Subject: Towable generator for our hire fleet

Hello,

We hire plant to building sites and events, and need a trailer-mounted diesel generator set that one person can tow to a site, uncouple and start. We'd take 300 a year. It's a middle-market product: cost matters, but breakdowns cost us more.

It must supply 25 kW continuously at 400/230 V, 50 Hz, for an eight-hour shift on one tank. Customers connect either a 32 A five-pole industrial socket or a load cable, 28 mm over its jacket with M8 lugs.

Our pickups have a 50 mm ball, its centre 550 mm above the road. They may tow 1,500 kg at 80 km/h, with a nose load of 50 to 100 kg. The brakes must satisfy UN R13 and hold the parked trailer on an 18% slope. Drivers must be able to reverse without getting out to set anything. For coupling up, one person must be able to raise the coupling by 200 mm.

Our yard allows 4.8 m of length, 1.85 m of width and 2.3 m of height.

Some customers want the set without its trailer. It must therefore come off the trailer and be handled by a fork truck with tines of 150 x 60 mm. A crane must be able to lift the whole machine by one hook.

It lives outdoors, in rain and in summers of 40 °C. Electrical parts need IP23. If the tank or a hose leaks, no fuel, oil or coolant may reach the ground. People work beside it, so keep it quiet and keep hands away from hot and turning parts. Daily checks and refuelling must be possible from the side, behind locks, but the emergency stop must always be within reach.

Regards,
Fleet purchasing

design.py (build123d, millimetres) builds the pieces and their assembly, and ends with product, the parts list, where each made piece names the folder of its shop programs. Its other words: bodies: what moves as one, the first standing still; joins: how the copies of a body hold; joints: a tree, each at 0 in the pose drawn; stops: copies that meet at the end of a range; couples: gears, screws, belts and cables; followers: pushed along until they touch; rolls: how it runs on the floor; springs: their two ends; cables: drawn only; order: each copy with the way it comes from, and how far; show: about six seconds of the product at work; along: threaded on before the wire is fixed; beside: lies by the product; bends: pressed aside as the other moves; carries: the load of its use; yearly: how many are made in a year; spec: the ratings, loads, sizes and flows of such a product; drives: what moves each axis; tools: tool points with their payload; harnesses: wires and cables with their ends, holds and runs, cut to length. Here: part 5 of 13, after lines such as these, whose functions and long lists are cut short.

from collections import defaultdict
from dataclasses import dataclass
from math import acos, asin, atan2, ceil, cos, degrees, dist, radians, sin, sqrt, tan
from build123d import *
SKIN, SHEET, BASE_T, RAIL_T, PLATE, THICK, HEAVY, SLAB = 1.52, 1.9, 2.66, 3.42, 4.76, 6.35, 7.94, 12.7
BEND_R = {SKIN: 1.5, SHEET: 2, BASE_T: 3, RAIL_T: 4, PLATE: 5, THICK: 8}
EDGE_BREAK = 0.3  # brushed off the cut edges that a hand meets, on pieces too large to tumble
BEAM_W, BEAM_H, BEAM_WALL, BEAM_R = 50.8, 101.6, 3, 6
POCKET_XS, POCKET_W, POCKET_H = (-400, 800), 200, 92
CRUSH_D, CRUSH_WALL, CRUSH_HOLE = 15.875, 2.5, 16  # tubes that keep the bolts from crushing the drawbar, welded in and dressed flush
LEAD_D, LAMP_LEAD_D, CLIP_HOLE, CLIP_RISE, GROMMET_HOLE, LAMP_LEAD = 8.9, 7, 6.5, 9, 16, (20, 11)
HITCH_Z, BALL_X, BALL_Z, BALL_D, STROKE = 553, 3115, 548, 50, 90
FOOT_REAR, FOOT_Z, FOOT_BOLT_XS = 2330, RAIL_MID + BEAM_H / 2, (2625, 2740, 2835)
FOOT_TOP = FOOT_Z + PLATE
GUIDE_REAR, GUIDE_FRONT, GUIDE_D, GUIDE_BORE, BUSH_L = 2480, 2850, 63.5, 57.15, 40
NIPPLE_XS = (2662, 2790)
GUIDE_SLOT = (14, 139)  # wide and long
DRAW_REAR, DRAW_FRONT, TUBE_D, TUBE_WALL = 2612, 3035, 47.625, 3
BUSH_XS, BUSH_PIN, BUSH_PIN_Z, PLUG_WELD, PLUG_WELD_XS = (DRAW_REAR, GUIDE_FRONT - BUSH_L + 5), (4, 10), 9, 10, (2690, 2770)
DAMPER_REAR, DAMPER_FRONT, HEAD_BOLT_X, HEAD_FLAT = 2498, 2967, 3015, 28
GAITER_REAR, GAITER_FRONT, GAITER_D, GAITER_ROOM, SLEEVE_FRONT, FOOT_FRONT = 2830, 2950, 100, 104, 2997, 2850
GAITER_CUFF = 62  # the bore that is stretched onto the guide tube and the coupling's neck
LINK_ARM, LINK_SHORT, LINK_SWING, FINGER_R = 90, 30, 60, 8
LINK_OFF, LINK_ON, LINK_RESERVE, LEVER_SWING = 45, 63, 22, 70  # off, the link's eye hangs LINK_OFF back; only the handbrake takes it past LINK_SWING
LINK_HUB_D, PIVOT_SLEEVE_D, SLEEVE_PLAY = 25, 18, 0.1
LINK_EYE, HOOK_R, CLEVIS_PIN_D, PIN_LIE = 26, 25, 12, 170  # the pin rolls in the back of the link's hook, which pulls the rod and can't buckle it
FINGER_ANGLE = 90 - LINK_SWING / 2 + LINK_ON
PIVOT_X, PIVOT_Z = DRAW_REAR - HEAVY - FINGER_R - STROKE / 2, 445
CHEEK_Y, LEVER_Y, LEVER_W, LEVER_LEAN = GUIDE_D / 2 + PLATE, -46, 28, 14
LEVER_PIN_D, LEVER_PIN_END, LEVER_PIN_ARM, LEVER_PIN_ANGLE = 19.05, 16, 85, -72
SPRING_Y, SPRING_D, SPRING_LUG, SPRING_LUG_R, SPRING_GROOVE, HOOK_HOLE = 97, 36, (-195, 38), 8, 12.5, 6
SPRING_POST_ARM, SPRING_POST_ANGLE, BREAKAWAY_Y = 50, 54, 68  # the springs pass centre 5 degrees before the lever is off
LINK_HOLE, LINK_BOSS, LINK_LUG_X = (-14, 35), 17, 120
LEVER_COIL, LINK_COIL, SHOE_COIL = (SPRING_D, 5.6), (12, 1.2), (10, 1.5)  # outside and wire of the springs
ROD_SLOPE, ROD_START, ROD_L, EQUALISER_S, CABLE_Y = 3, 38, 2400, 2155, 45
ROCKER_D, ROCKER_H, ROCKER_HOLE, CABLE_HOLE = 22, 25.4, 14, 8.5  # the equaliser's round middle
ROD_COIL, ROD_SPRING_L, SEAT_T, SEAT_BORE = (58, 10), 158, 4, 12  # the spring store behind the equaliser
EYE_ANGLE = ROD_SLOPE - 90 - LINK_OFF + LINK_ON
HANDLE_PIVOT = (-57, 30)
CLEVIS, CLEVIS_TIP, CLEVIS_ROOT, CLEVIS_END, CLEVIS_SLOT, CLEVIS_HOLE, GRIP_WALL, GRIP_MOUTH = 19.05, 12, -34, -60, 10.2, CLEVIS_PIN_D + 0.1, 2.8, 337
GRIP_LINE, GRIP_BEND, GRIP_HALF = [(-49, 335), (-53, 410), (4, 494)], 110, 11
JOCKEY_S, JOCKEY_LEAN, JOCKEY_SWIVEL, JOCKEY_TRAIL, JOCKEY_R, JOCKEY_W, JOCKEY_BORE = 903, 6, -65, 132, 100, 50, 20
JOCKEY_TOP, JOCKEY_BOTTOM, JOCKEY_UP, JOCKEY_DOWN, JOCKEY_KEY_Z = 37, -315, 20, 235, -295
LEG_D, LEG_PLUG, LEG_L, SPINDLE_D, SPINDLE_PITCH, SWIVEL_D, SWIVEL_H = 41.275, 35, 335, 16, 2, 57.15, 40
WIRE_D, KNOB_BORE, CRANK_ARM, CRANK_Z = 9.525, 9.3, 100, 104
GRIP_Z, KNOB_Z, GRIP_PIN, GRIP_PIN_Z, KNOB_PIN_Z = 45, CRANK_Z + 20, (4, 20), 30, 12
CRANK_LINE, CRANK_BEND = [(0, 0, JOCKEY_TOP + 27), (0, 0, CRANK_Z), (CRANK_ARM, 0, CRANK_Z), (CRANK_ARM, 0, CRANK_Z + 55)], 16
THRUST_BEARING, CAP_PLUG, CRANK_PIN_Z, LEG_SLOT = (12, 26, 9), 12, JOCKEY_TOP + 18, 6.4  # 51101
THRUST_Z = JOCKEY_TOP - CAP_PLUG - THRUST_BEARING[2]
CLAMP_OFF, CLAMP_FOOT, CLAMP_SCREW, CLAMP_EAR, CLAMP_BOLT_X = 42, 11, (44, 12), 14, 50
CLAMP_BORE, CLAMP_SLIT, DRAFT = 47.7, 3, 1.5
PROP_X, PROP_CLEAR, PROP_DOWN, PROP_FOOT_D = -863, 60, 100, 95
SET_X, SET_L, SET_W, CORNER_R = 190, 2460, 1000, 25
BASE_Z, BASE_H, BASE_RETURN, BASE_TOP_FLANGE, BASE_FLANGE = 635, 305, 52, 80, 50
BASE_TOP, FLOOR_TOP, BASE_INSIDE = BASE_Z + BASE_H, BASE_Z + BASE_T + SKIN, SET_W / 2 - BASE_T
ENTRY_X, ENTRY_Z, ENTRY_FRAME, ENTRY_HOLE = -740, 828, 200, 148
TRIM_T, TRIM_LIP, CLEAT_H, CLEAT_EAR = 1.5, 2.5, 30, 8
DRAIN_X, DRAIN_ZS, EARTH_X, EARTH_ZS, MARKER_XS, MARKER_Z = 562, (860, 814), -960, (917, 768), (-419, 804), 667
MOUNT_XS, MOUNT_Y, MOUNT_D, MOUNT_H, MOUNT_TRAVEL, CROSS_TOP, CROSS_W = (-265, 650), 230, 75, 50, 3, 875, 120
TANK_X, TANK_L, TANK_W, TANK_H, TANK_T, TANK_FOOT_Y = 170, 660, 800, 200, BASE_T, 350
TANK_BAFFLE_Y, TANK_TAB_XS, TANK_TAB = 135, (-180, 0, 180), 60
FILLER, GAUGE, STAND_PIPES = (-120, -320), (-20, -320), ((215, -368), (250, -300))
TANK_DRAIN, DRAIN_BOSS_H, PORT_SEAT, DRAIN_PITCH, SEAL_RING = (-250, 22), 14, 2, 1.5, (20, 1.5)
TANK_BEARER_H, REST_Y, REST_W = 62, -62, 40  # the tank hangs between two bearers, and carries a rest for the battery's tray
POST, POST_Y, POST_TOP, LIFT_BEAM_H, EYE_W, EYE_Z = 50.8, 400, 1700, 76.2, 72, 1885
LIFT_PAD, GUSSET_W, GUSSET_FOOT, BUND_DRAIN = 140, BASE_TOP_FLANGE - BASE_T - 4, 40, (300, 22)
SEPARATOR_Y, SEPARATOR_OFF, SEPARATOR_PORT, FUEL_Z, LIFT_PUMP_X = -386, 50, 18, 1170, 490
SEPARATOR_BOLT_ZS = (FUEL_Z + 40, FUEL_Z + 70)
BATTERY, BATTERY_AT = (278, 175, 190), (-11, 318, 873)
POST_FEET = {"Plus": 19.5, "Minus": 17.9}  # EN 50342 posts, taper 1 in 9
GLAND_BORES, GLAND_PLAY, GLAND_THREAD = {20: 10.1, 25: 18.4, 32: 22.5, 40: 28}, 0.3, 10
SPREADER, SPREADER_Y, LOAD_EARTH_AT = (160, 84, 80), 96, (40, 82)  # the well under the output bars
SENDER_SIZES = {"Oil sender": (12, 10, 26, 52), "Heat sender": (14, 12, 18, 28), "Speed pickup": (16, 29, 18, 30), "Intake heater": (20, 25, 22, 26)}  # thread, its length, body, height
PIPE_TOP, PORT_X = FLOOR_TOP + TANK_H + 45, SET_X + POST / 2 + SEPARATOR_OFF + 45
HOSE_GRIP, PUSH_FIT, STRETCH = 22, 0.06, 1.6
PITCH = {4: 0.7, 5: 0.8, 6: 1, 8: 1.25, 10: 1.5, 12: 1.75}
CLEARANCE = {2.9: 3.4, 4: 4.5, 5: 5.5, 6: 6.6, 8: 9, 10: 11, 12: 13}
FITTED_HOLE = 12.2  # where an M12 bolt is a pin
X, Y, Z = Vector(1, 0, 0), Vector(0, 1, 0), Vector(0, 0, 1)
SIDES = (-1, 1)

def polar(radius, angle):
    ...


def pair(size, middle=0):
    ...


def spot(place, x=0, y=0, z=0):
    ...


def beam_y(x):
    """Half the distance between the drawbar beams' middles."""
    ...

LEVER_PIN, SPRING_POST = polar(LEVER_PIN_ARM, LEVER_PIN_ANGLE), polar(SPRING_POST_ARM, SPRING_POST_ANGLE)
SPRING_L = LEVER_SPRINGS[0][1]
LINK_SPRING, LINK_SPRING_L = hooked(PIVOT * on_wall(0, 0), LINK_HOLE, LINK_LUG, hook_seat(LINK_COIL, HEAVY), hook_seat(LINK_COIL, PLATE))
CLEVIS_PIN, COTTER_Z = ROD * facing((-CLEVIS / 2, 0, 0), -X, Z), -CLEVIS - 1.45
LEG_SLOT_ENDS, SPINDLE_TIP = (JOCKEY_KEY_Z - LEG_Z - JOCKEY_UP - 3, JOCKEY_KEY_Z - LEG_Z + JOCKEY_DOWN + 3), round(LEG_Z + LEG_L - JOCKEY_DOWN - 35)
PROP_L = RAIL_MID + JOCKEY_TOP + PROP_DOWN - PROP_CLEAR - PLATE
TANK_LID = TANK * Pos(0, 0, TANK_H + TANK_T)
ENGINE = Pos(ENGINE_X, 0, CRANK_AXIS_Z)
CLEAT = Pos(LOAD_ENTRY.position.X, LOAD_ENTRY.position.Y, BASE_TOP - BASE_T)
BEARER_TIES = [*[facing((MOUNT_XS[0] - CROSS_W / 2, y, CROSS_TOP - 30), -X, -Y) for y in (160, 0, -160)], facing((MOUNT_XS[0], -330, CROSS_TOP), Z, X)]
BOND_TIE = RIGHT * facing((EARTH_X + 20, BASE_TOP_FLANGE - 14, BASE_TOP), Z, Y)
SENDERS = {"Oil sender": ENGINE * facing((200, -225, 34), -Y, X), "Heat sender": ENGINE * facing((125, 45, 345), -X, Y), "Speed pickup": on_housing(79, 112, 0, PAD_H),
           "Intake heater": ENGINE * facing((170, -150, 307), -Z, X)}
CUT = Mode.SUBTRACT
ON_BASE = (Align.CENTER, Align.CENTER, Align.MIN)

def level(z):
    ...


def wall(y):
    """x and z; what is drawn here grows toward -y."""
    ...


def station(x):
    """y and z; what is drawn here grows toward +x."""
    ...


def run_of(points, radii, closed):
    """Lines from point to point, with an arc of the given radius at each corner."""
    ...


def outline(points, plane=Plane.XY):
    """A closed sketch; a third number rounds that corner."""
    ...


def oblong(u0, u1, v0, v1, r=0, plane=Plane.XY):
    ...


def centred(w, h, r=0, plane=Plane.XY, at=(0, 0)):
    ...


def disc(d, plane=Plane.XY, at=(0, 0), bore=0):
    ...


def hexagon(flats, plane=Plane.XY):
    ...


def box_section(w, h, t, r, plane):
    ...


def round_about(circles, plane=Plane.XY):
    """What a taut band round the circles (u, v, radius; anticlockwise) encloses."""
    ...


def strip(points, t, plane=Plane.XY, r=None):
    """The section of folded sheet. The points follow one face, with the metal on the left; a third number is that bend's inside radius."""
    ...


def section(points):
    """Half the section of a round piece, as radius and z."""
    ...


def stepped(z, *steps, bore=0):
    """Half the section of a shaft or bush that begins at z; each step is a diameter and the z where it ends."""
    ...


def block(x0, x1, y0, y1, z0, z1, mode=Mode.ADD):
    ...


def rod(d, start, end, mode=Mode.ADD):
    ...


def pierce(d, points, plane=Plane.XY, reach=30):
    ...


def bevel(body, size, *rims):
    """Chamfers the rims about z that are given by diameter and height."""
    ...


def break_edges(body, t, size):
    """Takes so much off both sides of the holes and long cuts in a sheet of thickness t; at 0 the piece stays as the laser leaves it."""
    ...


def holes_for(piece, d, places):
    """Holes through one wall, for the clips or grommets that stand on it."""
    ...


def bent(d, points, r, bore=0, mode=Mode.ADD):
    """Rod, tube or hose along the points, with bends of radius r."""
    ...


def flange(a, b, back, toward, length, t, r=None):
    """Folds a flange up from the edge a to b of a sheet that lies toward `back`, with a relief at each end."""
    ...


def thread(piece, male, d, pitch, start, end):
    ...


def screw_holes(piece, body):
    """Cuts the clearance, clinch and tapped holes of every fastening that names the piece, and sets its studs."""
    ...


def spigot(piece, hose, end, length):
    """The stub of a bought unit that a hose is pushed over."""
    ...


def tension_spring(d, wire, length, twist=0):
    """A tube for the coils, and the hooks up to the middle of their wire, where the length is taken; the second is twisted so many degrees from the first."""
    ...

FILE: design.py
# ================================================================ overrun hitch


def make_overrun_foot(brushed=EDGE_BREAK):
    edge, rear, front = BEAM_W / 2 - 4, FOOT_REAR - PIVOT_X, FOOT_FRONT - PIVOT_X
    full, off = ((FOOT_TOP - PIVOT_Z) * tan(radians(lean)) + LEVER_W / 2 / cos(radians(lean)) for lean in (LEVER_LEAN + LINK_RESERVE, LEVER_SWING - LEVER_LEAN))  # the slot's ends stop the lever
    with BuildPart() as p:
        extrude(outline([(x, s * (beam_y(PIVOT_X + x) + edge), 10) for x, s in ((rear, -1), (front, -1), (front, 1), (rear, 1))]), PLATE)
        extrude(outline([(rear - 1, -80), (rear + 100, -60, 30), (rear + 100, 60, 30), (rear - 1, 80)]), PLATE, mode=CUT)
        extrude(oblong(GAITER_REAR + 2 - PIVOT_X, front + 10, *pair(44), 4), PLATE, mode=CUT)  # the gaiter folds up in here
        extrude(oblong(-72, 62, *pair(CHEEK_Y + 0.1), 2), PLATE, mode=CUT)
        extrude(oblong(-87, 0, *pair(6), 2), PLATE, mode=CUT)  # for the link's finger, in the handbrake's reserve
        extrude(oblong(-full, off, LEVER_Y - HEAVY - 2, LEVER_Y + 2, 1), PLATE, mode=CUT)
        break_edges(p, PLATE, brushed)
        screw_holes("Overrun foot", p)
    return p.part


def make_overrun_hood():
    """Folded over the guide tube, and welded to it and to the foot."""
    r, splay, drop = GUIDE_D / 2, 12, HITCH_Z - FOOT_TOP
    toe = (r + drop * sin(radians(splay))) / cos(radians(splay))
    with BuildPart() as p:
        extrude(strip([(-toe, -drop), (0, r / sin(radians(splay)), r), (toe, -drop)], RAIL_T, station(3)), GAITER_REAR - DRAW_REAR - 3)
        for x in NIPPLE_XS:
            pierce(6, [(x - DRAW_REAR, 0)], level(r), 10)
            thread("Overrun hood", False, 6, PITCH[6], (x - DRAW_REAR, 0, r + RAIL_T), (x - DRAW_REAR, 0, r))
        pierce(BUSH_PIN[0], [(x + BUSH_PIN_Z - DRAW_REAR, 0) for x in BUSH_XS], level(r), 10)
    return p.part


def make_guide_tube():
    with BuildPart() as p:
        extrude(disc(GUIDE_D, bore=GUIDE_BORE), GUIDE_FRONT - GUIDE_REAR)
        extrude(oblong(*pair(GUIDE_SLOT[0] / 2), -10, GUIDE_SLOT[1], GUIDE_SLOT[0] / 2, wall(0)), GUIDE_D, mode=CUT)  # the link and the collar's key run here
        pierce(8, [(0, x - GUIDE_REAR) for x in NIPPLE_XS], wall(GUIDE_D / 2), 10)
        pierce(BUSH_PIN[0], [(0, x + BUSH_PIN_Z - GUIDE_REAR) for x in BUSH_XS], wall(GUIDE_D / 2), 10)
        pierce(PLUG_WELD, [(0, x - GUIDE_REAR) for x in PLUG_WELD_XS], station(0), GUIDE_D)
        screw_holes("Guide tube", p)
    return p.part


def make_tube_plug():
    with BuildPart() as p:
        revolve(stepped(-3, (GUIDE_D, 0), (GUIDE_BORE + PUSH_FIT, 5)), Axis.Z)
        bevel(p, 1.5, (GUIDE_D, -3))
        extrude(disc(GUIDE_BORE - 5), 5, mode=CUT)
    return p.part


def make_grease_nipple():
    """DIN 71412 A, M6."""
    with BuildPart() as p:
        revolve(section([(0.8, -5), (3, -5), (3, 3), (2.3, 4.5), (3.3, 7, 2), (2, 10), (0.8, 10)]), Axis.Z)
        extrude(hexagon(7) - disc(1.6), 3)
        thread("Grease nipple", True, 6, PITCH[6], (0, 0, 0), (0, 0, -5))
    return p.part


def make_link_cheek():
    top, rear = HITCH_Z - PIVOT_Z + 18, GUIDE_REAR - PIVOT_X + 2
    with BuildPart() as p:
        extrude(outline([(-16, -16, 10), (18, -16, 10), (45, 55), (45, top, 8), (rear, top, 8), (rear, 55)]), PLATE)
        screw_holes("Link cheek", p)
    return p.part


def make_lever_guard():
    with BuildPart() as p:
        extrude(outline([(-36, 0), (42, 0), (42, 62, 25), (-44, 78, 14), (-44, 22, 20)]), RAIL_T)
    return p.part


def make_spring_lug():
    rise = FOOT_Z - PIVOT_Z - SPRING_LUG[1]
    with BuildPart() as p:
        extrude(round_about([(0, 0, SPRING_LUG_R), (4, rise + 8, 18)]), PLATE)
        block(-30, 60, rise, 60, 0, PLATE, CUT)
        pierce(HOOK_HOLE, [(0, 0)])
    return p.part


def guide_bush_blank():
    with BuildPart() as p:
        extrude(disc(GUIDE_BORE + 0.08, bore=TUBE_D + 0.25), BUSH_L)
        chamfer(p.edges().filter_by(GeomType.CIRCLE), 0.8)
    return p.part


def make_guide_bush():
    with BuildPart() as p:
        add(guide_bush_blank())
        pierce(BUSH_PIN[0], [(0, BUSH_PIN_Z)], wall(GUIDE_BORE / 2), 10)
    return p.part


def stop_sleeve_blank():
    with BuildPart() as p:
        extrude(disc(GUIDE_BORE - 0.2, bore=50.8), BUSH_XS[1] - BUSH_XS[0] - BUSH_L)
    return p.part


def make_stop_sleeve():
    """Plug-welded into the guide tube, it backs both bushes and takes the towing pull"""
    with BuildPart() as p:
        add(stop_sleeve_blank())
        pierce(8, [(0, x - BUSH_XS[0] - BUSH_L) for x in NIPPLE_XS], wall(GUIDE_BORE / 2), 10)
    return p.part


def make_draw_tube():
    with BuildPart() as p:
        extrude(disc(TUBE_D, bore=TUBE_D - 10), DRAW_FRONT - DRAW_REAR)
        screw_holes("Draw tube", p)
    return p.part


def make_push_collar():
    with BuildPart() as p:
        extrude(disc(GUIDE_BORE - 1), HEAVY)
        extrude(oblong(-6.5, 6.5, -34, 0, 1), HEAVY)
        pierce(30, [(0, 0)])
    return p.part


def make_damper_body():
    with BuildPart() as p:
        revolve(stepped(-270, (28, -22), (14, -8)), Axis.Z)
        rod(22, (0, -9, 0), (0, 9, 0))
        rod(10.1, (0, 0, -270), (0, 0, -130), CUT)
        screw_holes("Damper body", p)
    return p.part


def make_damper_rod():
    with BuildPart() as p:
        Cylinder(5, 225, align=ON_BASE)
        rod(20, (-26, 0, 0), (26, 0, 0))
        screw_holes("Damper rod", p)
    return p.part


def make_gaiter():
    """At the end of the stroke it has 30 of room, of which its cuffs and flanks take 22."""
    r, crest, length, t = GUIDE_D / 2, GAITER_D / 2 - 0.5, GAITER_FRONT - GAITER_REAR, 1.5
    cuff = GAITER_CUFF / 2
    folds = [(cuff, 8), (crest, 32, 5), (r + 3, 50), (crest, 67, 5), (r + 3, 84), (crest, 101, 5), (cuff, length - 5)]
    with BuildPart() as p:
        revolve(strip([(cuff, 0), *folds, (cuff, length)][::-1], t, Plane.XZ, 1), Axis.Z)
        for z in (0, length - 3):  # a bead on each cuff keeps its grip
            extrude(disc(2 * (cuff + t + 3), level(z), bore=GAITER_CUFF), 3)
    return p.part


def make_coupling_head():
    """For the 50 mm ball of ISO 1103."""
    axis, rear, neck = HITCH_Z - BALL_Z, GUIDE_FRONT + 5 + STROKE - BALL_X, DRAW_FRONT - BALL_X
    with BuildPart() as p:
        extrude(outline([(neck - 8, -29), (-35, -34), (37, -34, 33.9), (37, 34, 33.9), (-35, 34), (neck - 8, 29)], level(-22)), 62)
        extrude(outline([(neck - 10, -30), (45, -30), (45, -12), (18, 28, 45), (-35, 40, 120), (-60, 40), (neck - 10, 33)], wall(40)), 80, mode=Mode.INTERSECT)
        extrude(outline([(-35, -30), (35, -30), (35, 41, 27), (-35, 41, 27)], station(neck - 10)), 140, mode=Mode.INTERSECT)
        extrude(outline([(neck, -31), (-35, -39), (41, -39, 38.9), (41, 39, 38.9), (-35, 39), (neck, 31)], level(-26)), 5)
        extrude(centred(2 * HEAD_FLAT, 2 * HEAD_FLAT, 20, station(rear), (0, axis)), neck - rear)
        rod(TUBE_D + 0.2, (rear, 0, axis), (neck, 0, axis), CUT)
        Sphere(BALL_D / 2 + 0.2, mode=CUT)
        rod(BALL_D + 1, (-3, 0, -30), (-3, 0, -4), CUT)
        block(neck + 2, -16, -11, 11, -30, 45, CUT)
        rod(10, (HANDLE_PIVOT[0], -20, HANDLE_PIVOT[1]), (HANDLE_PIVOT[0], 20, HANDLE_PIVOT[1]))
        screw_holes("Coupling head", p)
    return p.part


def make_coupling_handle():
    """The handle and the jaw that closes under the ball."""
    with BuildPart() as p:
        extrude(outline([(-24, 0), (-16, -21), (-32, -22, 4), (-50, 8), (-70, 22, 8), (-72, 60), (-76, 92, 14), (-128, 120, 20), (-158, 120, 8), (-158, 142, 10), (-128, 147, 25),
                         (-44, 108, 28), (-39, 60), (-44, 28)], wall(10.5)), 21)
        fillet(p.edges().group_by(Axis.Y)[0] + p.edges().group_by(Axis.Y)[-1], 3)
        Sphere(BALL_D / 2 + 0.2, mode=CUT)
        pierce(10.2, [HANDLE_PIVOT], wall(0))
    return p.part


def make_coupling_sleeve():
    bolt = DAMPER_FRONT - GAITER_FRONT
    with BuildPart() as p:
        extrude(disc(72), SLEEVE_FRONT - GAITER_FRONT)
        rod(32, (0, -46, bolt), (0, 43, bolt))
        rod(27, (0, -46, bolt), (0, 43, bolt), CUT)
        extrude(centred(2 * HEAD_FLAT, 2 * HEAD_FLAT, 20), SLEEVE_FRONT - GAITER_FRONT, mode=CUT)
    return p.part


def make_brake_link():
    """Its finger is pushed by the collar, its tail by the handbrake's pin; its hook pulls the rod, and is too deep for the clevis to come off"""
    finger, tail_r, hub_r = polar(LINK_ARM, FINGER_ANGLE), 11, 19
    knee, heel = (*polar(69, FINGER_ANGLE + 13), 9), Vector(polar(LINK_SHORT, EYE_ANGLE))
    to_pin, back = Vector(LEVER_PIN) - heel, heel + polar(6, EYE_ANGLE - 60)
    toe = heel + to_pin.rotate(Axis.Z, degrees(asin((tail_r + LEVER_PIN_D / 2) / to_pin.length)))
    heel, toe = ((point.X, point.Y, tail_r) for point in (heel, toe))
    with BuildPart() as p:
        for circles in ([(*finger, FINGER_R), knee], [knee, (0, 0, hub_r)], [(0, 0, hub_r), (back.X, back.Y, HOOK_R)], [heel, toe]):
            extrude(round_about(circles), HEAVY)
        extrude(disc(LINK_BOSS, level(0), LINK_HOLE), HEAVY)
        pierce(LINK_HUB_D + 0.2, [(0, 0)])
        pierce(HOOK_HOLE, [LINK_HOLE])
        pierce(LINK_EYE, [heel])
        extrude(Rot(0, 0, EYE_ANGLE) * (disc(2 * (hub_r + CLEVIS_PIN_D + 7), bore=2 * hub_r + 1) & oblong(0, 50, 0, 50)), HEAVY, mode=CUT)  # the hook's mouth
    return p.part


def make_link_hub():
    with BuildPart() as p:
        extrude(disc(LINK_HUB_D, bore=PIVOT_SLEEVE_D), GUIDE_D / 2 - 0.3, both=True)
        chamfer(p.edges().filter_by(GeomType.CIRCLE), 0.5)
    return p.part


def make_spacer_sleeve(bore, length):
    """The bolt is tightened against it, and a hub of this bore turns on it"""
    with BuildPart() as p:
        extrude(disc(bore - SLEEVE_PLAY, bore=FITTED_HOLE), length / 2, both=True)
        bevel(p, 0.3, *[(bore - SLEEVE_PLAY, z) for z in pair(length / 2)])
    return p.part


def make_lever_bush():
    """Shoulder and journal leave the welded yoke its play."""
    shoulder, journal = (25, -LEVER_Y - CHEEK_Y - 0.4), (15.8, -LEVER_Y - CHEEK_Y + HEAVY + 0.3)
    with BuildPart() as p:
        revolve(stepped(0, shoulder, journal), Axis.Z)
        screw_holes("Lever bush", p)
        bevel(p, 0.3, (25, 0), journal)
    return p.part


def lever_top(grow=0):
    """The lever's curved end, under the grip."""
    return Face(run_of([Vector(point) for point in GRIP_LINE], [0, GRIP_BEND, 0], False).offset_2d(GRIP_HALF + grow))


def yoke_outline():
    """Round the pivot, the pin that pushes the link, and the spring's post"""
    return round_about([(0, 0, 20), (*LEVER_PIN, 17), (*SPRING_POST, 15)])


def make_handbrake_lever(brushed=EDGE_BREAK):
    elbow = (*polar(150, 90 + LEVER_LEAN), LEVER_W / 2)
    with BuildPart() as p:
        extrude(yoke_outline(), HEAVY)
        for circles in ([(0, 0, LEVER_W / 2), elbow], [elbow, (*GRIP_LINE[0], GRIP_HALF)]):
            extrude(round_about(circles), HEAVY)
        extrude(lever_top(), HEAVY, Z)
        break_edges(p, HEAVY, brushed)
        pierce(16.2, [(0, 0)])
        pierce(LEVER_PIN_END + 0.2, [LEVER_PIN, SPRING_POST])
    return p.part


def make_handbrake_grip():
    with BuildPart() as p:
        extrude(lever_top(GRIP_WALL), HEAVY / 2 + GRIP_WALL, both=True)
        fillet(p.edges().group_by(Axis.Z)[0] + p.edges().group_by(Axis.Z)[-1], 4)
        extrude(lever_top(-PUSH_FIT / 2), (HEAVY - PUSH_FIT) / 2, both=True, mode=CUT)
        block(-80, 0, 300, GRIP_MOUTH, -20, 20, CUT)
    return p.part


def make_lever_arm():
    """With the lever and its pin it forms a yoke, which turns on both cheeks"""
    with BuildPart() as p:
        extrude(yoke_outline(), HEAVY)
        pierce(16.2, [(0, 0)])
        pierce(LEVER_PIN_END + 0.2, [LEVER_PIN, SPRING_POST])
    return p.part


def make_lever_pin():
    reach = BREAKAWAY_Y + 8
    with BuildPart() as p:
        revolve(stepped(-reach, (LEVER_PIN_END, LEVER_Y), (LEVER_PIN_D, -LEVER_Y), (LEVER_PIN_END, reach)), Axis.Z)
        bevel(p, 0.8, *[(LEVER_PIN_END, z) for z in pair(reach)])
        extrude([disc(LEVER_PIN_D, level(z), bore=SPRING_GROOVE) for z in pair(BREAKAWAY_Y)], 2.5, both=True, mode=CUT)  # for the breakaway cable's loop
    return p.part


def make_spring_post():
    """The hook of a handbrake spring lies in its groove"""
    shoulder, tip = HEAVY - LEVER_Y, SPRING_Y + 7
    with BuildPart() as p:
        revolve(stepped(-LEVER_Y, (LEVER_PIN_END, shoulder), (18, SPRING_Y - 3), (SPRING_GROOVE, SPRING_Y + 3), (18, tip)), Axis.Z)
        bevel(p, 0.8, (LEVER_PIN_END, -LEVER_Y), (18, tip))
    return p.part


def make_handbrake_spring():
    return tension_spring(*LEVER_COIL, SPRING_L, 90)


def make_link_spring():
    return tension_spring(*LINK_COIL, LINK_SPRING_L)


def clevis_outline():
    half = CLEVIS / 2
    return outline([(-half, CLEVIS_END), (half, CLEVIS_END), (half, CLEVIS_TIP, 8), (-half, CLEVIS_TIP, 8)], station(-half))


def make_clevis():
    with BuildPart() as p:
        extrude(clevis_outline(), CLEVIS)
        block(*pair(CLEVIS_SLOT / 2), *pair(CLEVIS), CLEVIS_ROOT, CLEVIS_TIP, CUT)
        rod(10, (0, 0, CLEVIS_END), (0, 0, CLEVIS_ROOT), CUT)
        thread("Clevis", False, 10, PITCH[10], (0, 0, CLEVIS_END), (0, 0, CLEVIS_ROOT))
        pierce(CLEVIS_HOLE, [(0, 0)], station(0))
    return p.part


def make_clevis_pin():
    with BuildPart() as p:
        revolve(stepped(-24, (CLEVIS_PIN_D, 0), (20, 4)), Axis.Z)
        bevel(p, 1, (CLEVIS_PIN_D, -24), (20, 4))
        pierce(2, [(0, COTTER_Z)], wall(0))
    return p.part


def make_brake_rod():
    with BuildPart() as p:
        extrude(disc(10), -ROD_L)
    return p.part


def equaliser_blank():
    with BuildPart() as p:
        extrude(centred(2 * CABLE_Y + 26, SLAB, 3), ROCKER_H)
        extrude(disc(ROCKER_D), ROCKER_H)
    return p.part


def make_equaliser():
    """Its round middle rocks 10 degrees each way between the spring's seat and a washer, so that both cables pull alike"""
    with BuildPart() as p:
        add(equaliser_blank())
        pierce(ROCKER_HOLE, [(0, ROCKER_H / 2)], wall(0))
        pierce(CABLE_HOLE, [(x, ROCKER_H / 2) for x in pair(CABLE_Y)], wall(0))
    return p.part


def make_spring_seat():
    outside, wire = ROD_COIL
    with BuildPart() as p:
        revolve(stepped(0, (outside, SEAT_T), (outside - 2 * wire - 1, SEAT_T + 14), bore=SEAT_BORE), Axis.Z)
        bevel(p, 1, (outside - 2 * wire - 1, SEAT_T + 14))
    return p.part


def make_rod_spring():
    """It gives way only past the 3.2 kN of full braking, and keeps the pull on the cables to 4.6 kN at the end of the stroke"""
    outside, wire = ROD_COIL
    with BuildPart() as p:
        extrude(disc(outside, bore=outside - 2 * wire), ROD_SPRING_L)
    return p.part


def make_breakaway_hook():
    with BuildPart() as p:
        bent(4, [(-9, 0, -22), (-9, 0, 0), (8, 0, 0), (8, 0, -56), (-12, 0, -56), (-10, 0, -28)], 7)
    return p.part


# ================================================================ jockey wheel and prop


def tube_clamp_casting(stock=0):
    """Parted through the screw's axis; `stock` lies on the foot."""
    (x, z), half = CLAMP_SCREW, CLAMP_BOLT_X + 15
    foot, parting = oblong(-half, half, CLAMP_OFF - CLAMP_FOOT - 1, CLAMP_OFF + 1.5 + stock, 0, level(z)), level(z)
    with BuildPart() as p:
        for reach in pair(JOCKEY_TOP, -z):
            extrude(foot, reach, taper=DRAFT)
        extrude(disc(TUBE_D + 17, parting), JOCKEY_TOP - z, both=True, taper=DRAFT)
        extrude(oblong(-24, 24, 0, CLAMP_OFF - 1, 0, parting), JOCKEY_TOP - z, both=True, taper=DRAFT)
        extrude(oblong(0, x + 15, *pair(CLAMP_EAR + 0.5), 4, parting), 18, both=True, taper=DRAFT)
        fillet([edge for edge in p.edges() if abs(edge.center().X) < x - 5 and edge.is_interior], 3)
    return p.part


def make_tube_clamp():
    """A slit collar on a foot; the screw draws its ears together."""
    x, z = CLAMP_SCREW
    with BuildPart() as p:
        add(tube_clamp_casting())
        block(-100, 100, CLAMP_OFF, 60, -50, 50, CUT)
        pierce(CLAMP_BORE, [(0, 0)], reach=40)
        block(0, x + 20, *pair(CLAMP_SLIT / 2), -40, 40, CUT)
        rod(23, (x, -20, z), (x, 1 - CLAMP_EAR, z), CUT)
        rod(CLEARANCE[12], (x, -20, z), (x, 0, z), CUT)
        rod(12, (x, 0, z), (x, 20, z), CUT)
        thread("Tube clamp", False, 12, PITCH[12], (x, CLAMP_SLIT / 2, z), (x, CLAMP_EAR, z))
        screw_holes("Tube clamp", p)
    return p.part


def make_clamp_screw():
    tip, neck = -2 * CLAMP_EAR - 2, -4
    with BuildPart() as p:
        revolve(stepped(tip, (12, neck), (9.4, 0), (22, 40)), Axis.Z)
        bevel(p, 1.2, (12, tip), (22, 40))
        pierce(9.6, [(0, 30)], station(0))
        thread("Clamp screw", True, 12, PITCH[12], (0, 0, tip), (0, 0, neck))
    return p.part


def make_clamp_handle():
    with BuildPart() as p:
        Cylinder(WIRE_D / 2, 90, align=ON_BASE)
        pierce(GRIP_PIN[0], [(0, GRIP_Z + GRIP_PIN_Z)], wall(0))
    return p.part


def clamp_grip_blank():
    bore = KNOB_BORE / 2
    with BuildPart() as p:
        revolve(section([(bore, 0), (8, 0), (11, 26, 40), (11, 34, 40), (9, 55, 6), (0, 55), (0, 45), (bore, 45)]), Axis.Z)
    return p.part


def make_clamp_grip():
    with BuildPart() as p:
        add(clamp_grip_blank())
        pierce(GRIP_PIN[0], [(0, GRIP_PIN_Z)], wall(0))
    return p.part


def make_jockey_tube():
    inside, outside = ((0, y, JOCKEY_KEY_Z) for y in (TUBE_D / 2 - TUBE_WALL, TUBE_D / 2))
    with BuildPart() as p:
        extrude(disc(TUBE_D, level(JOCKEY_BOTTOM), bore=TUBE_D - 2 * TUBE_WALL), JOCKEY_TOP - JOCKEY_BOTTOM)
        pierce(6, [(0, JOCKEY_KEY_Z)], wall(TUBE_D / 2), 10)
        thread("Jockey tube", False, 6, PITCH[6], outside, inside)
    return p.part


def make_tube_cap():
    plug = TUBE_D - 2 * TUBE_WALL - 0.3
    with BuildPart() as p:
        revolve(stepped(-CAP_PLUG, (plug, 0), (56, 10), bore=12), Axis.Z)
        bevel(p, 4, (56, 10))
        bevel(p, 1, (plug, -CAP_PLUG))
    return p.part


def make_jockey_spindle():
    top = CRANK_PIN_Z + 7
    with BuildPart() as p:
        revolve(stepped(SPINDLE_TIP, (SPINDLE_D, THRUST_Z - 20), (15.875, THRUST_Z), (11.92, top)), Axis.Z)
        bevel(p, 1, (11.92, top))
        pierce(4, [(0, CRANK_PIN_Z)], wall(0))
        thread("Jockey spindle", True, SPINDLE_D, SPINDLE_PITCH, (0, 0, SPINDLE_TIP), (0, 0, THRUST_Z - 20))
    return p.part


def make_thrust_ring(on_shaft):
    bore, outside, height = THRUST_BEARING
    with BuildPart() as p:
        revolve(stepped(0, (outside, 2.5), (outside - 2, height - 2.5), bore=bore) if on_shaft else stepped(height - 2.5, (outside, height), bore=bore + 1), Axis.Z)
        bevel(p, 0.5, (bore, 0) if on_shaft else (outside, height))
    return p.part


def make_crank_hub():
    with BuildPart() as p:
        revolve(stepped(JOCKEY_TOP + 10.2, (20, JOCKEY_TOP + 38), bore=9.6), Axis.Z)
        rod(12, (0, 0, JOCKEY_TOP), (0, 0, JOCKEY_TOP + 26), CUT)
        bevel(p, 0.5, (20, JOCKEY_TOP + 10.2), (20, JOCKEY_TOP + 38))
        pierce(4, [(0, CRANK_PIN_Z)], wall(0))
    return p.part

def make_jockey_crank():
    with BuildPart() as p:
        bent(WIRE_D, CRANK_LINE, CRANK_BEND)
        pierce(GRIP_PIN[0], [(CRANK_ARM, KNOB_Z + KNOB_PIN_Z)], wall(0))
    return p.part


def crank_knob_blank():
    bore = KNOB_BORE / 2
    with BuildPart() as p:
        revolve(section([(bore, 0), (10, 0), (12, 22, 4), (24, 26, 4), (24, 41, 8), (0, 44), (0, 35), (bore, 35)]), Axis.Z)
    return p.part


def make_crank_knob():
    with BuildPart() as p:
        add(crank_knob_blank())
        pierce(GRIP_PIN[0], [(0, KNOB_PIN_Z)], wall(0))
    return p.part


def make_jockey_leg():
    """The slot takes the key screw, which stops the leg from turning and ends its travel"""
    with BuildPart() as p:
        extrude(disc(LEG_D, bore=LEG_D - 2 * TUBE_WALL), LEG_L)
        extrude(oblong(*pair(LEG_SLOT / 2), *LEG_SLOT_ENDS, LEG_SLOT / 2, wall(LEG_D)), LEG_D, mode=CUT)
    return p.part


def make_jockey_nut():
    with BuildPart() as p:
        revolve(stepped(-22, (LEG_PLUG, 0), bore=SPINDLE_D), Axis.Z)
        bevel(p, 1, (LEG_PLUG, -22), (LEG_PLUG, 0))
        thread("Jockey nut", False, SPINDLE_D, SPINDLE_PITCH, (0, 0, 0), (0, 0, -22))
    return p.part


def make_king_pin():
    with BuildPart() as p:
        revolve(stepped(-5.3 - SWIVEL_H, (24.9, -5), (41, 0), (LEG_PLUG, 15)), Axis.Z)
        bevel(p, 1, (24.9, -5.3 - SWIVEL_H), (LEG_PLUG, 15))
        screw_holes("King pin", p)
    return p.part


def make_swivel_boss():
    with BuildPart() as p:
        extrude(disc(SWIVEL_D, bore=25), SWIVEL_H / 2, both=True)
        chamfer(p.edges().filter_by(GeomType.CIRCLE), 0.8)
    return p.part


def make_fork_arm():
    with BuildPart() as p:
        extrude(outline([(-18, -SWIVEL_H / 2, 3), (JOCKEY_TRAIL + 20, -25, 19), (JOCKEY_TRAIL + 20, 15, 19), (-18, SWIVEL_H / 2, 3)]), PLATE)
        screw_holes("Fork arm", p)
    return p.part


def make_jockey_rim():
    hub, seat = SWIVEL_D / 2 - 0.3, JOCKEY_R - 33
    half = [(0, hub), (13, hub), (13, 12), (30, 10, 4), (36, 2, 4), (52, 2, 4), (60, 21), (seat, 21)]
    with BuildPart() as p:
        revolve(section([(r, s * z, *rest) for s in (1, -1) for r, z, *rest in half[::s]]), Axis.Z)
        pierce(JOCKEY_BORE, [(0, 0)])
    return p.part


def make_jockey_tyre():
    half = JOCKEY_W / 2
    with BuildPart() as p:
        revolve(section([(JOCKEY_R - 33, -half), (JOCKEY_R, -half, half), (JOCKEY_R, half, half), (JOCKEY_R - 33, half)]), Axis.Z)
    return p.part


def make_prop_tube():
    with BuildPart() as p:
        extrude(disc(TUBE_D, bore=TUBE_D - 2 * TUBE_WALL), PROP_L)
    return p.part


def make_prop_foot():
    with BuildPart() as p:
        extrude(disc(PROP_FOOT_D, bore=10), PLATE)
    return p.part


# ================================================================ base


def base_side_section():
    return strip([(BASE_TOP_FLANGE, BASE_H), (0, BASE_H), (0, 0), (BASE_FLANGE, 0)], BASE_T, station(0))


def make_right_base_side():
    with BuildPart() as p:
        extrude(base_side_section(), SET_L / 2 - BASE_RETURN, both=True)
        extrude(centred(ENTRY_HOLE, ENTRY_HOLE, 3, wall(10), (ENTRY_X - SET_X, ENTRY_Z - BASE_Z)), 20, mode=CUT)
        pierce(24.5, [(DRAIN_X - SET_X, z - BASE_Z) for z in DRAIN_ZS], wall(0))
        holes_for("Right base side", CLIP_HOLE, [BOND_TIE])
        pierce(60, [(CLEAT.position.X - SET_X, SPREADER_Y)], level(BASE_H), 5)  # the flange keeps 16 from the load cable
        screw_holes("Right base side", p)
    return p.part


def make_left_base_side():
    with BuildPart() as p:
        extrude(base_side_section(), SET_L / 2 - BASE_RETURN, both=True)
        screw_holes("Left base side", p)
    return p.part


def make_base_end():
    half, r = SET_W / 2, CORNER_R - BASE_T
    with BuildPart() as p:
        extrude(strip([(-half, BASE_RETURN), (-half, 0, r), (half, 0, r), (half, BASE_RETURN)], BASE_T), BASE_H)
        flange((40 - half, 0, BASE_H), (half - 40, 0, BASE_H), -Z, Y, BASE_FLANGE, BASE_T)
        pierce(22, [BUND_DRAIN], wall(0), 5)
        screw_holes("Base end", p)
    return p.part


def make_base_floor():
    """The bund's bottom: it laps the sides' flanges, butts on the ends right round their corners, and is seal-welded all round"""
    length, width, r = SET_L - 2 * BASE_T, 2 * BASE_INSIDE, CORNER_R - BASE_T
    with BuildPart() as p:
        extrude(centred(length, width, r), SKIN)
        extrude([centred(SET_L - 2 * BASE_RETURN, 2 * BEND_R[BASE_T], at=(0, y)) for y in pair(BASE_INSIDE)], SKIN, mode=CUT)
    return p.part


def make_fork_pocket(brushed=EDGE_BREAK):
    half, leg = POCKET_W / 2, POCKET_H + BASE_T
    with BuildPart() as p:
        extrude(strip([(-half, leg), (-half, 0), (half, 0), (half, leg)], RAIL_T, wall(0)), SET_W / 2 - 2, both=True)
        for s in SIDES:  # the legs carry the floor, and are notched for the base's sides
            block(-POCKET_W, POCKET_W, s * (SET_W / 2 - BASE_FLANGE - 1), s * SET_W, POCKET_H, leg, CUT)
        break_edges(p, RAIL_T, brushed)
        screw_holes("Fork pocket", p)
    return p.part


def make_cross_bearer():
    half, leg = CROSS_W / 2, 60
    with BuildPart() as p:
        extrude(strip([(half, -leg), (half, 0), (-half, 0), (-half, -leg)], RAIL_T, wall(0)), BASE_INSIDE, both=True)
        holes_for("Cross bearer", CLIP_HOLE, BEARER_TIES)
        screw_holes("Cross bearer", p)
    return p.part


def make_radiator_bearer():
    """It also closes the base against hot air that would flow back."""
    depth, top = BASE_TOP - FLOOR_TOP, SET_W / 2 - BASE_TOP_FLANGE - 2
    half = [(BASE_INSIDE - 6, -depth), (BASE_INSIDE, 6 - depth), (BASE_INSIDE, -8), (top, -8), (top, 0)]
    with BuildPart() as p:
        extrude(outline([(s * y, z) for s in (1, -1) for y, z in half[::s]], station(-BASE_T)), BASE_T)
        flange((0, -top, 0), (0, top, 0), -Z, -X, 135, BASE_T)
        screw_holes("Radiator bearer", p)
    return p.part


def make_base_gusset():
    """A pair leads the lifting frame's pull into the whole depth of the base's side, and its twist into the floor"""
    foot = FLOOR_TOP + BASE_T - BASE_TOP
    with BuildPart() as p:
        extrude(strip([(-PLATE / 2, 0), (-PLATE / 2, foot), (GUSSET_FOOT, foot)], PLATE, wall(0)), -GUSSET_W)
        extrude(outline([(0, -6), (6, 0), (0, 0)], station(0)), PLATE, both=True, mode=CUT)  # both corners clear the side's bends
        block(-PLATE, GUSSET_FOOT, 0, 8, foot, foot + 24, CUT)
    return p.part


def make_lifting_pad():
    """It spans the gussets under the lifting frame's nuts"""
    with BuildPart() as p:
        extrude(oblong(*pair(LIFT_PAD / 2), 6, GUSSET_W), SLAB)
        screw_holes("Lifting pad", p)
    return p.part


def make_bearer_knee():
    """It stands over a fork pocket's leg and props the end of a cross bearer"""
    top = CROSS_TOP - RAIL_T - FLOOR_TOP
    with BuildPart() as p:
        extrude(outline([(0, 8), (8, 0), (45, 0), (70, top - 60), (70, top), (8, top), (0, top - 8)], station(-RAIL_T / 2)), RAIL_T)
    return p.part


def make_rear_reflector():
    """A trailer's red triangle"""
    with BuildPart() as p:
        extrude(outline([(*polar(95, 90 + 120 * k), 5) for k in range(3)]), 6)
    return p.part


def make_water_separator():
    """The fuel falls from the inlet into the can and rises through its middle to the outlet"""
    post = -POST_Y - SEPARATOR_Y
    with BuildPart() as p:
        extrude(centred(70, 70, 8, level(-14)), 28)
        extrude(strip([(0, 4), (-SEPARATOR_OFF, 4), (-SEPARATOR_OFF, SEPARATOR_BOLT_ZS[1] - FUEL_Z + 15)][::-1], 8, wall(post), 3), 18, both=True)  # foot
        revolve(section([(0, -14), (39, -14, 3), (39, -24), (37, -26), (37, -110), (0, -110)]), Axis.Z)
        rod(26, (0, 18, 14), (0, 18, 36))  # priming plunger
        rod(70, (0, 0, -110), (0, 0, -18), CUT)
        for hose, end, y in (("Suction hose", 1, SEPARATOR_PORT), ("Feed hose", 0, -SEPARATOR_PORT)):
            spigot("Water separator", hose, end, 30)
            rod(9, (15, y, -18), (15, y, 5), CUT)
        add(separator_bowl())
        screw_holes("Water separator", p)
    return p.part


def separator_bowl():
    """Water gathers here, over the drain cock."""
    with BuildPart() as p:
        revolve(section([(34, -110), (37, -110), (35, -160, 18), (8, -164), (8, -178), (0, -178), (0, -160), (32, -157, 15)]), Axis.Z)
        extrude(centred(30, 5, 2, level(-178)), 8)
    return p.part


def make_entry_flap():
    """Its tongue hangs from the top, and lifts over the load cable."""
    tongue = ENTRY_HOLE / 2 - TRIM_T - 0.5
    with BuildPart() as p:
        extrude(centred(ENTRY_FRAME - 4, ENTRY_FRAME - 4, 4), 2)
        extrude(centred(ENTRY_HOLE, ENTRY_HOLE) - oblong(-tongue, tongue, -tongue, ENTRY_HOLE, 4), 2, mode=CUT)
        screw_holes("Entry flap", p)
    return p.part


def make_entry_frame():
    with BuildPart() as p:
        extrude(centred(ENTRY_FRAME, ENTRY_FRAME, 6), SHEET)
        extrude(centred(ENTRY_HOLE, ENTRY_HOLE, 3), SHEET, mode=CUT)
        screw_holes("Entry frame", p)
    return p.part


def make_entry_trim():
    """A rubber channel over the cut edges of frame and base, along the bottom of the opening and up both sides."""
    outside, clear = ENTRY_HOLE + 2 * TRIM_LIP, ENTRY_HOLE - 2 * TRIM_T
    back, wall_t = level(-BASE_T - TRIM_T), BASE_T + 2 + SHEET
    with BuildPart() as p:
        extrude(centred(outside, outside, 3 + TRIM_LIP, back) - centred(clear, clear, 3 - TRIM_T, back), wall_t + 2 * TRIM_T)
        extrude(centred(ENTRY_FRAME, ENTRY_FRAME, 0, level(-BASE_T)) - centred(ENTRY_HOLE, ENTRY_HOLE, 3, level(-BASE_T)), wall_t, mode=CUT)
        block(*pair(outside), ENTRY_HOLE / 2 - 5, outside, *pair(2 * wall_t), CUT)
    return p.part


def make_cable_cleat():
    """Its bell mouth leads the load cable straight up into the gland, clear of the base's flange; the screw across its slit grips it"""
    bore = GLAND_BORES[40] + 1
    with BuildPart() as p:
        extrude(outline([(-28, -56, 4), (28, -56, 4), (28, 22, 18), (CLEAT_EAR, 22), (CLEAT_EAR, 38, 2), (-CLEAT_EAR, 38, 2), (-CLEAT_EAR, 22), (-28, 22, 18)]), -CLEAT_H)
        pierce(bore, [(0, 0)])
        bevel(p, 5, (bore, -CLEAT_H))
        block(-2, 2, 0, 40, -CLEAT_H, 0, CUT)
        screw_holes("Cable cleat", p)
        rod(CLEARANCE[6], (0, 30, -CLEAT_H / 2), (CLEAT_EAR, 30, -CLEAT_H / 2), CUT)
    return p.part


def make_drain_port():
    with BuildPart() as p:
        revolve(stepped(-44, (12, -22), (24, -3), (21.7, 0), (38, 6), bore=8), Axis.Z)
        bevel(p, 1, (12, -44), (24, -22), (38, 6))
        revolve(stepped(-17, (16 - DRAIN_PITCH, -12), (16, PORT_SEAT), (24, 6)), Axis.Z, mode=CUT)
        thread("Drain port", True, 24, 1.5, (0, 0, -22), (0, 0, -3))
        thread("Drain port", False, 16, DRAIN_PITCH, (0, 0, PORT_SEAT), (0, 0, -12))
    return p.part


def make_drain_boss(name="Drain boss"):
    with BuildPart() as p:
        extrude(disc(28, bore=16), DRAIN_BOSS_H)
        bevel(p, 1, (28, DRAIN_BOSS_H))
        thread(name, False, 16, DRAIN_PITCH, (0, 0, DRAIN_BOSS_H), (0, 0, 0))
    return p.part


def make_drain_plug():
    """DIN 908: its collar is drawn down on its captive copper ring."""
    ring_d, ring_t = SEAL_RING
    with BuildPart() as p:
        revolve(stepped(ring_t - 12, (16, 0), (ring_d, ring_t), (21, ring_t + 3)), Axis.Z)
        extrude(hexagon(8, level(ring_t + 3)), -7.5, mode=CUT)
        thread("Drain plug", True, 16, DRAIN_PITCH, (0, 0, 0), (0, 0, ring_t - 12))
    return p.part


def make_side_marker():
    with BuildPart() as p:
        extrude(centred(42, 50, 3), 3)
        fillet(p.edges().group_by(Axis.Z)[-1], 1.5)
    return p.part


def make_tank_shell():
    half = TANK_L / 2
    with BuildPart() as p:
        extrude(strip([(-half, TANK_H), (-half, 0), (half, 0), (half, TANK_H)], TANK_T, wall(0)), TANK_W / 2, both=True)
    return p.part


def make_tank_end():
    half, r = TANK_L / 2 - TANK_T, BEND_R[TANK_T]
    with BuildPart() as p:
        extrude(outline([(-half, TANK_H), (-half, TANK_T, r), (half, TANK_T, r), (half, TANK_H)]), TANK_T)
        pierce(13, [TANK_DRAIN])
    return p.part


def make_tank_baffle():
    """Fuel and air pass at its corners. Its tabs are welded into the lid, so that it stays lid and floor in the leak test at 0.3 bar."""
    half, notch = TANK_L / 2 - TANK_T, 35
    side = [(half - notch, TANK_T), (half, notch), (half, TANK_H - notch), (half - notch, TANK_H)]
    with BuildPart() as p:
        extrude(outline([(s * x, z) for s in (1, -1) for x, z in side[::s]]), TANK_T)
        extrude([centred(TANK_TAB, 2 * TANK_T, at=(x, TANK_H)) for x in TANK_TAB_XS], TANK_T)
        pierce(80, [(x, TANK_H / 2) for x in TANK_TAB_XS])
    return p.part


def make_tank_lid():
    with BuildPart() as p:
        extrude(centred(TANK_L + 8, TANK_W + 8, 4), TANK_T)
        extrude([centred(TANK_TAB + 0.2, TANK_T + 0.2, at=(x, y)) for x in TANK_TAB_XS for y in pair(TANK_BAFFLE_Y)], TANK_T, mode=CUT)
        pierce(50, [FILLER, GAUGE])
        pierce(9.6, STAND_PIPES)
    return p.part


def make_tank_foot():
    with BuildPart() as p:
        extrude(strip([(0, 35), (0, 0), (35, 0)], BASE_T, wall(0)), TANK_FOOT_Y + 25, both=True)
        screw_holes("Tank foot", p)
    return p.part


def make_filler_neck():
    with BuildPart() as p:
        revolve(stepped(0, (60, 22), (57, 27), (60, 45), bore=50), Axis.Z)
        bevel(p, 1.3, (60, 45), (50, 45))
        thread("Filler neck", True, 60, 2, (0, 0, 45), (0, 0, 27))
    return p.part


def make_filler_cap():
    with BuildPart() as p:
        extrude(outline([(*polar(42, 45 * k), 10) for k in range(8)], level(-16)), 30)
        fillet(p.edges().group_by(Axis.Z)[-1], 4)
        extrude(disc(60), -16, mode=CUT)
        thread("Filler cap", False, 60, 2, (0, 0, 0), (0, 0, -16))
    return p.part


def make_fuel_gauge():
    with BuildPart() as p:
        revolve(section([(0, -235), (5, -235), (5, -110), (18, -110), (18, -80), (5, -80), (5, 0), (30, 0), (30, -16), (35, -16), (35, 16, 3), (27, 16), (27, 13), (0, 13)]), Axis.Z)
        thread("Fuel gauge", False, 60, 2, (0, 0, 0), (0, 0, -16))
    return p.part


def make_stand_pipe():
    with BuildPart() as p:
        extrude(disc(WIRE_D, bore=WIRE_D - 2), FLOOR_TOP + 20 - PIPE_TOP)
    return p.part


def make_lifting_foot():
    with BuildPart() as p:
        extrude(oblong(-60, 60, -62, 32, 6), SLAB)
        screw_holes("Lifting foot", p)
    return p.part


def make_lifting_post():
    """Sleeves are welded through it, so that the separator's bolts can't crush it."""
    with BuildPart() as p:
        extrude(box_section(POST, POST, 2, 4, Plane.XY), POST_TOP - BASE_TOP - SLAB)
        pierce(CRUSH_HOLE, [(0, z - BASE_TOP - SLAB) for z in SEPARATOR_BOLT_ZS], station(0))
    return p.part


def make_lifting_beam():
    with BuildPart() as p:
        extrude(box_section(POST, LIFT_BEAM_H, 4, 6, wall(0)), POST_Y + POST / 2, both=True)
    return p.part


def make_lifting_eye():
    foot = POST_TOP + LIFT_BEAM_H - EYE_Z
    with BuildPart() as p:
        extrude(outline([(-EYE_W / 2, foot), (EYE_W / 2, foot), (EYE_W / 2, EYE_W / 2, EYE_W / 2), (-EYE_W / 2, EYE_W / 2, EYE_W / 2)]), SLAB)
        pierce(34, [(0, 0)])
    return p.part


def make_battery_tray():
    back, rise = BATTERY[1] / 2 + 0.2, BASE_TOP + RAIL_T - BATTERY_AT[2]
    with BuildPart() as p:
        extrude(strip([(142, rise), (back, rise), (back, 0), (-back, 0), (-back, 25)], RAIL_T, station(0)), BATTERY[0] / 2 - 6, both=True)
        extrude(oblong(*pair(BATTERY[0] / 2 + 32), REST_Y - 13, 30, 6), -RAIL_T)
        screw_holes("Battery tray", p)
    return p.part


def make_tray_rest():
    """Welded on the tank's lid, it carries the tray's inner edge."""
    half, leg = REST_W / 2, BATTERY_AT[2] - RAIL_T - TANK_LID.position.Z
    with BuildPart() as p:
        extrude(strip([(half, -leg), (half, 0), (-half, 0), (-half, -leg)], BASE_T, station(0)), BATTERY[0] / 2 + 32, both=True)
        screw_holes("Tray rest", p)
    return p.part


def make_battery():
    length, width, height = BATTERY
    with BuildPart() as p:
        extrude(centred(length, width, 6), height)
        fillet(p.edges().group_by(Axis.Z)[0] + p.edges().group_by(Axis.Z)[-1], 4.5)
        for s, foot in zip((1, -1), POST_FEET.values()):
            extrude(centred(70, 70, 0, level(height - 20), (s * (length / 2 - 30), width / 2 - 30)), 20, mode=CUT)
            with Locations((s * (length / 2 - 30), width / 2 - 30, height - 20)):
                Cone(foot / 2, (foot - 17 / 9) / 2, 17, align=ON_BASE)
    return p.part


def make_post_clamp(pole):
    """A slit brass ring for the EN 50342 post, with its pinch screw and a stud for the cable's lug."""
    foot = POST_FEET[pole]
    with BuildPart() as p:
        extrude([disc(30, level(2)), oblong(-26, 36, -9, 9, 3, level(2))], 12)
        block(-27, 0, -1, 1, 0, 15, CUT)
        Cone(foot / 2, (foot - 17 / 9) / 2, 17, align=ON_BASE, mode=CUT)
        rod(6, (-20, -16, 8), (-20, 13, 8))
        for y in pair(9):
            extrude(hexagon(10, Plane((-20, y, 8), x_dir=X, z_dir=Y * y)), 4.5)
        screw_holes(f"{pole} clamp", p)
    return p.part


def make_battery_strap():
    half, height = BATTERY[0] / 2 + 0.2, BATTERY[2]
    with BuildPart() as p:
        extrude(strip([(-half - 29, 0), (-half, 0), (-half, height), (half, height), (half, 0), (half + 29, 0)], SHEET, wall(0)), 15, both=True)
        screw_holes("Battery strap", p)
    return p.part


def make_vibration_mount():
    """Captive, for the road: the flange on top of the rubber is caught in a steel can, which stops it in every direction."""
    r, t, lip, gap = MOUNT_D / 2, 3, 36, MOUNT_TRAVEL
    flange_r, neck_r, under = r - t - gap, 22, lip - t - gap
    with BuildPart() as p:
        revolve(section([(0, 0), (r, 0), (r, lip), (neck_r + gap, lip), (neck_r + gap, lip - t), (r - t, lip - t), (r - t, t), (0, t)]), Axis.Z)
        revolve(stepped(t, (2 * flange_r - 6, under - t), (2 * flange_r, under), (2 * neck_r, lip + gap), (MOUNT_D, MOUNT_H)), Axis.Z)
        screw_holes("Vibration mount", p)
    return p.part


# ================================================================ engine, cooling and exhaust


def sender_holes(piece, *senders):
    for sender in senders:
        seat, (d, length, *_) = ENGINE.inverse() * SENDERS[sender], SENDER_SIZES[sender]
        rod(d, seat.position, spot(seat, z=-length - 4), CUT)
        thread(piece, False, d, 1.5, seat.position, spot(seat, z=-min(length + 2, 22)))


def make_sender(name):
    d, length, body, height = SENDER_SIZES[name]
    with BuildPart() as p:
        revolve(stepped(-length, (d, 0), (d + 2, 8), (body, height - 12), (16, height)), Axis.Z)
        extrude(hexagon(d + 6), 8)
        thread(name, True, d, 1.5, (0, 0, 0), (0, 0, -length))
    return p.part


def make_supply_fuse():
    """A holder for a strip fuse with its studs 30 apart."""
    with BuildPart() as p:
        extrude(centred(48, 22, 4), 18)
        extrude(centred(14, 50, 6), 4)
        screw_holes("Supply fuse", p)
    return p.part
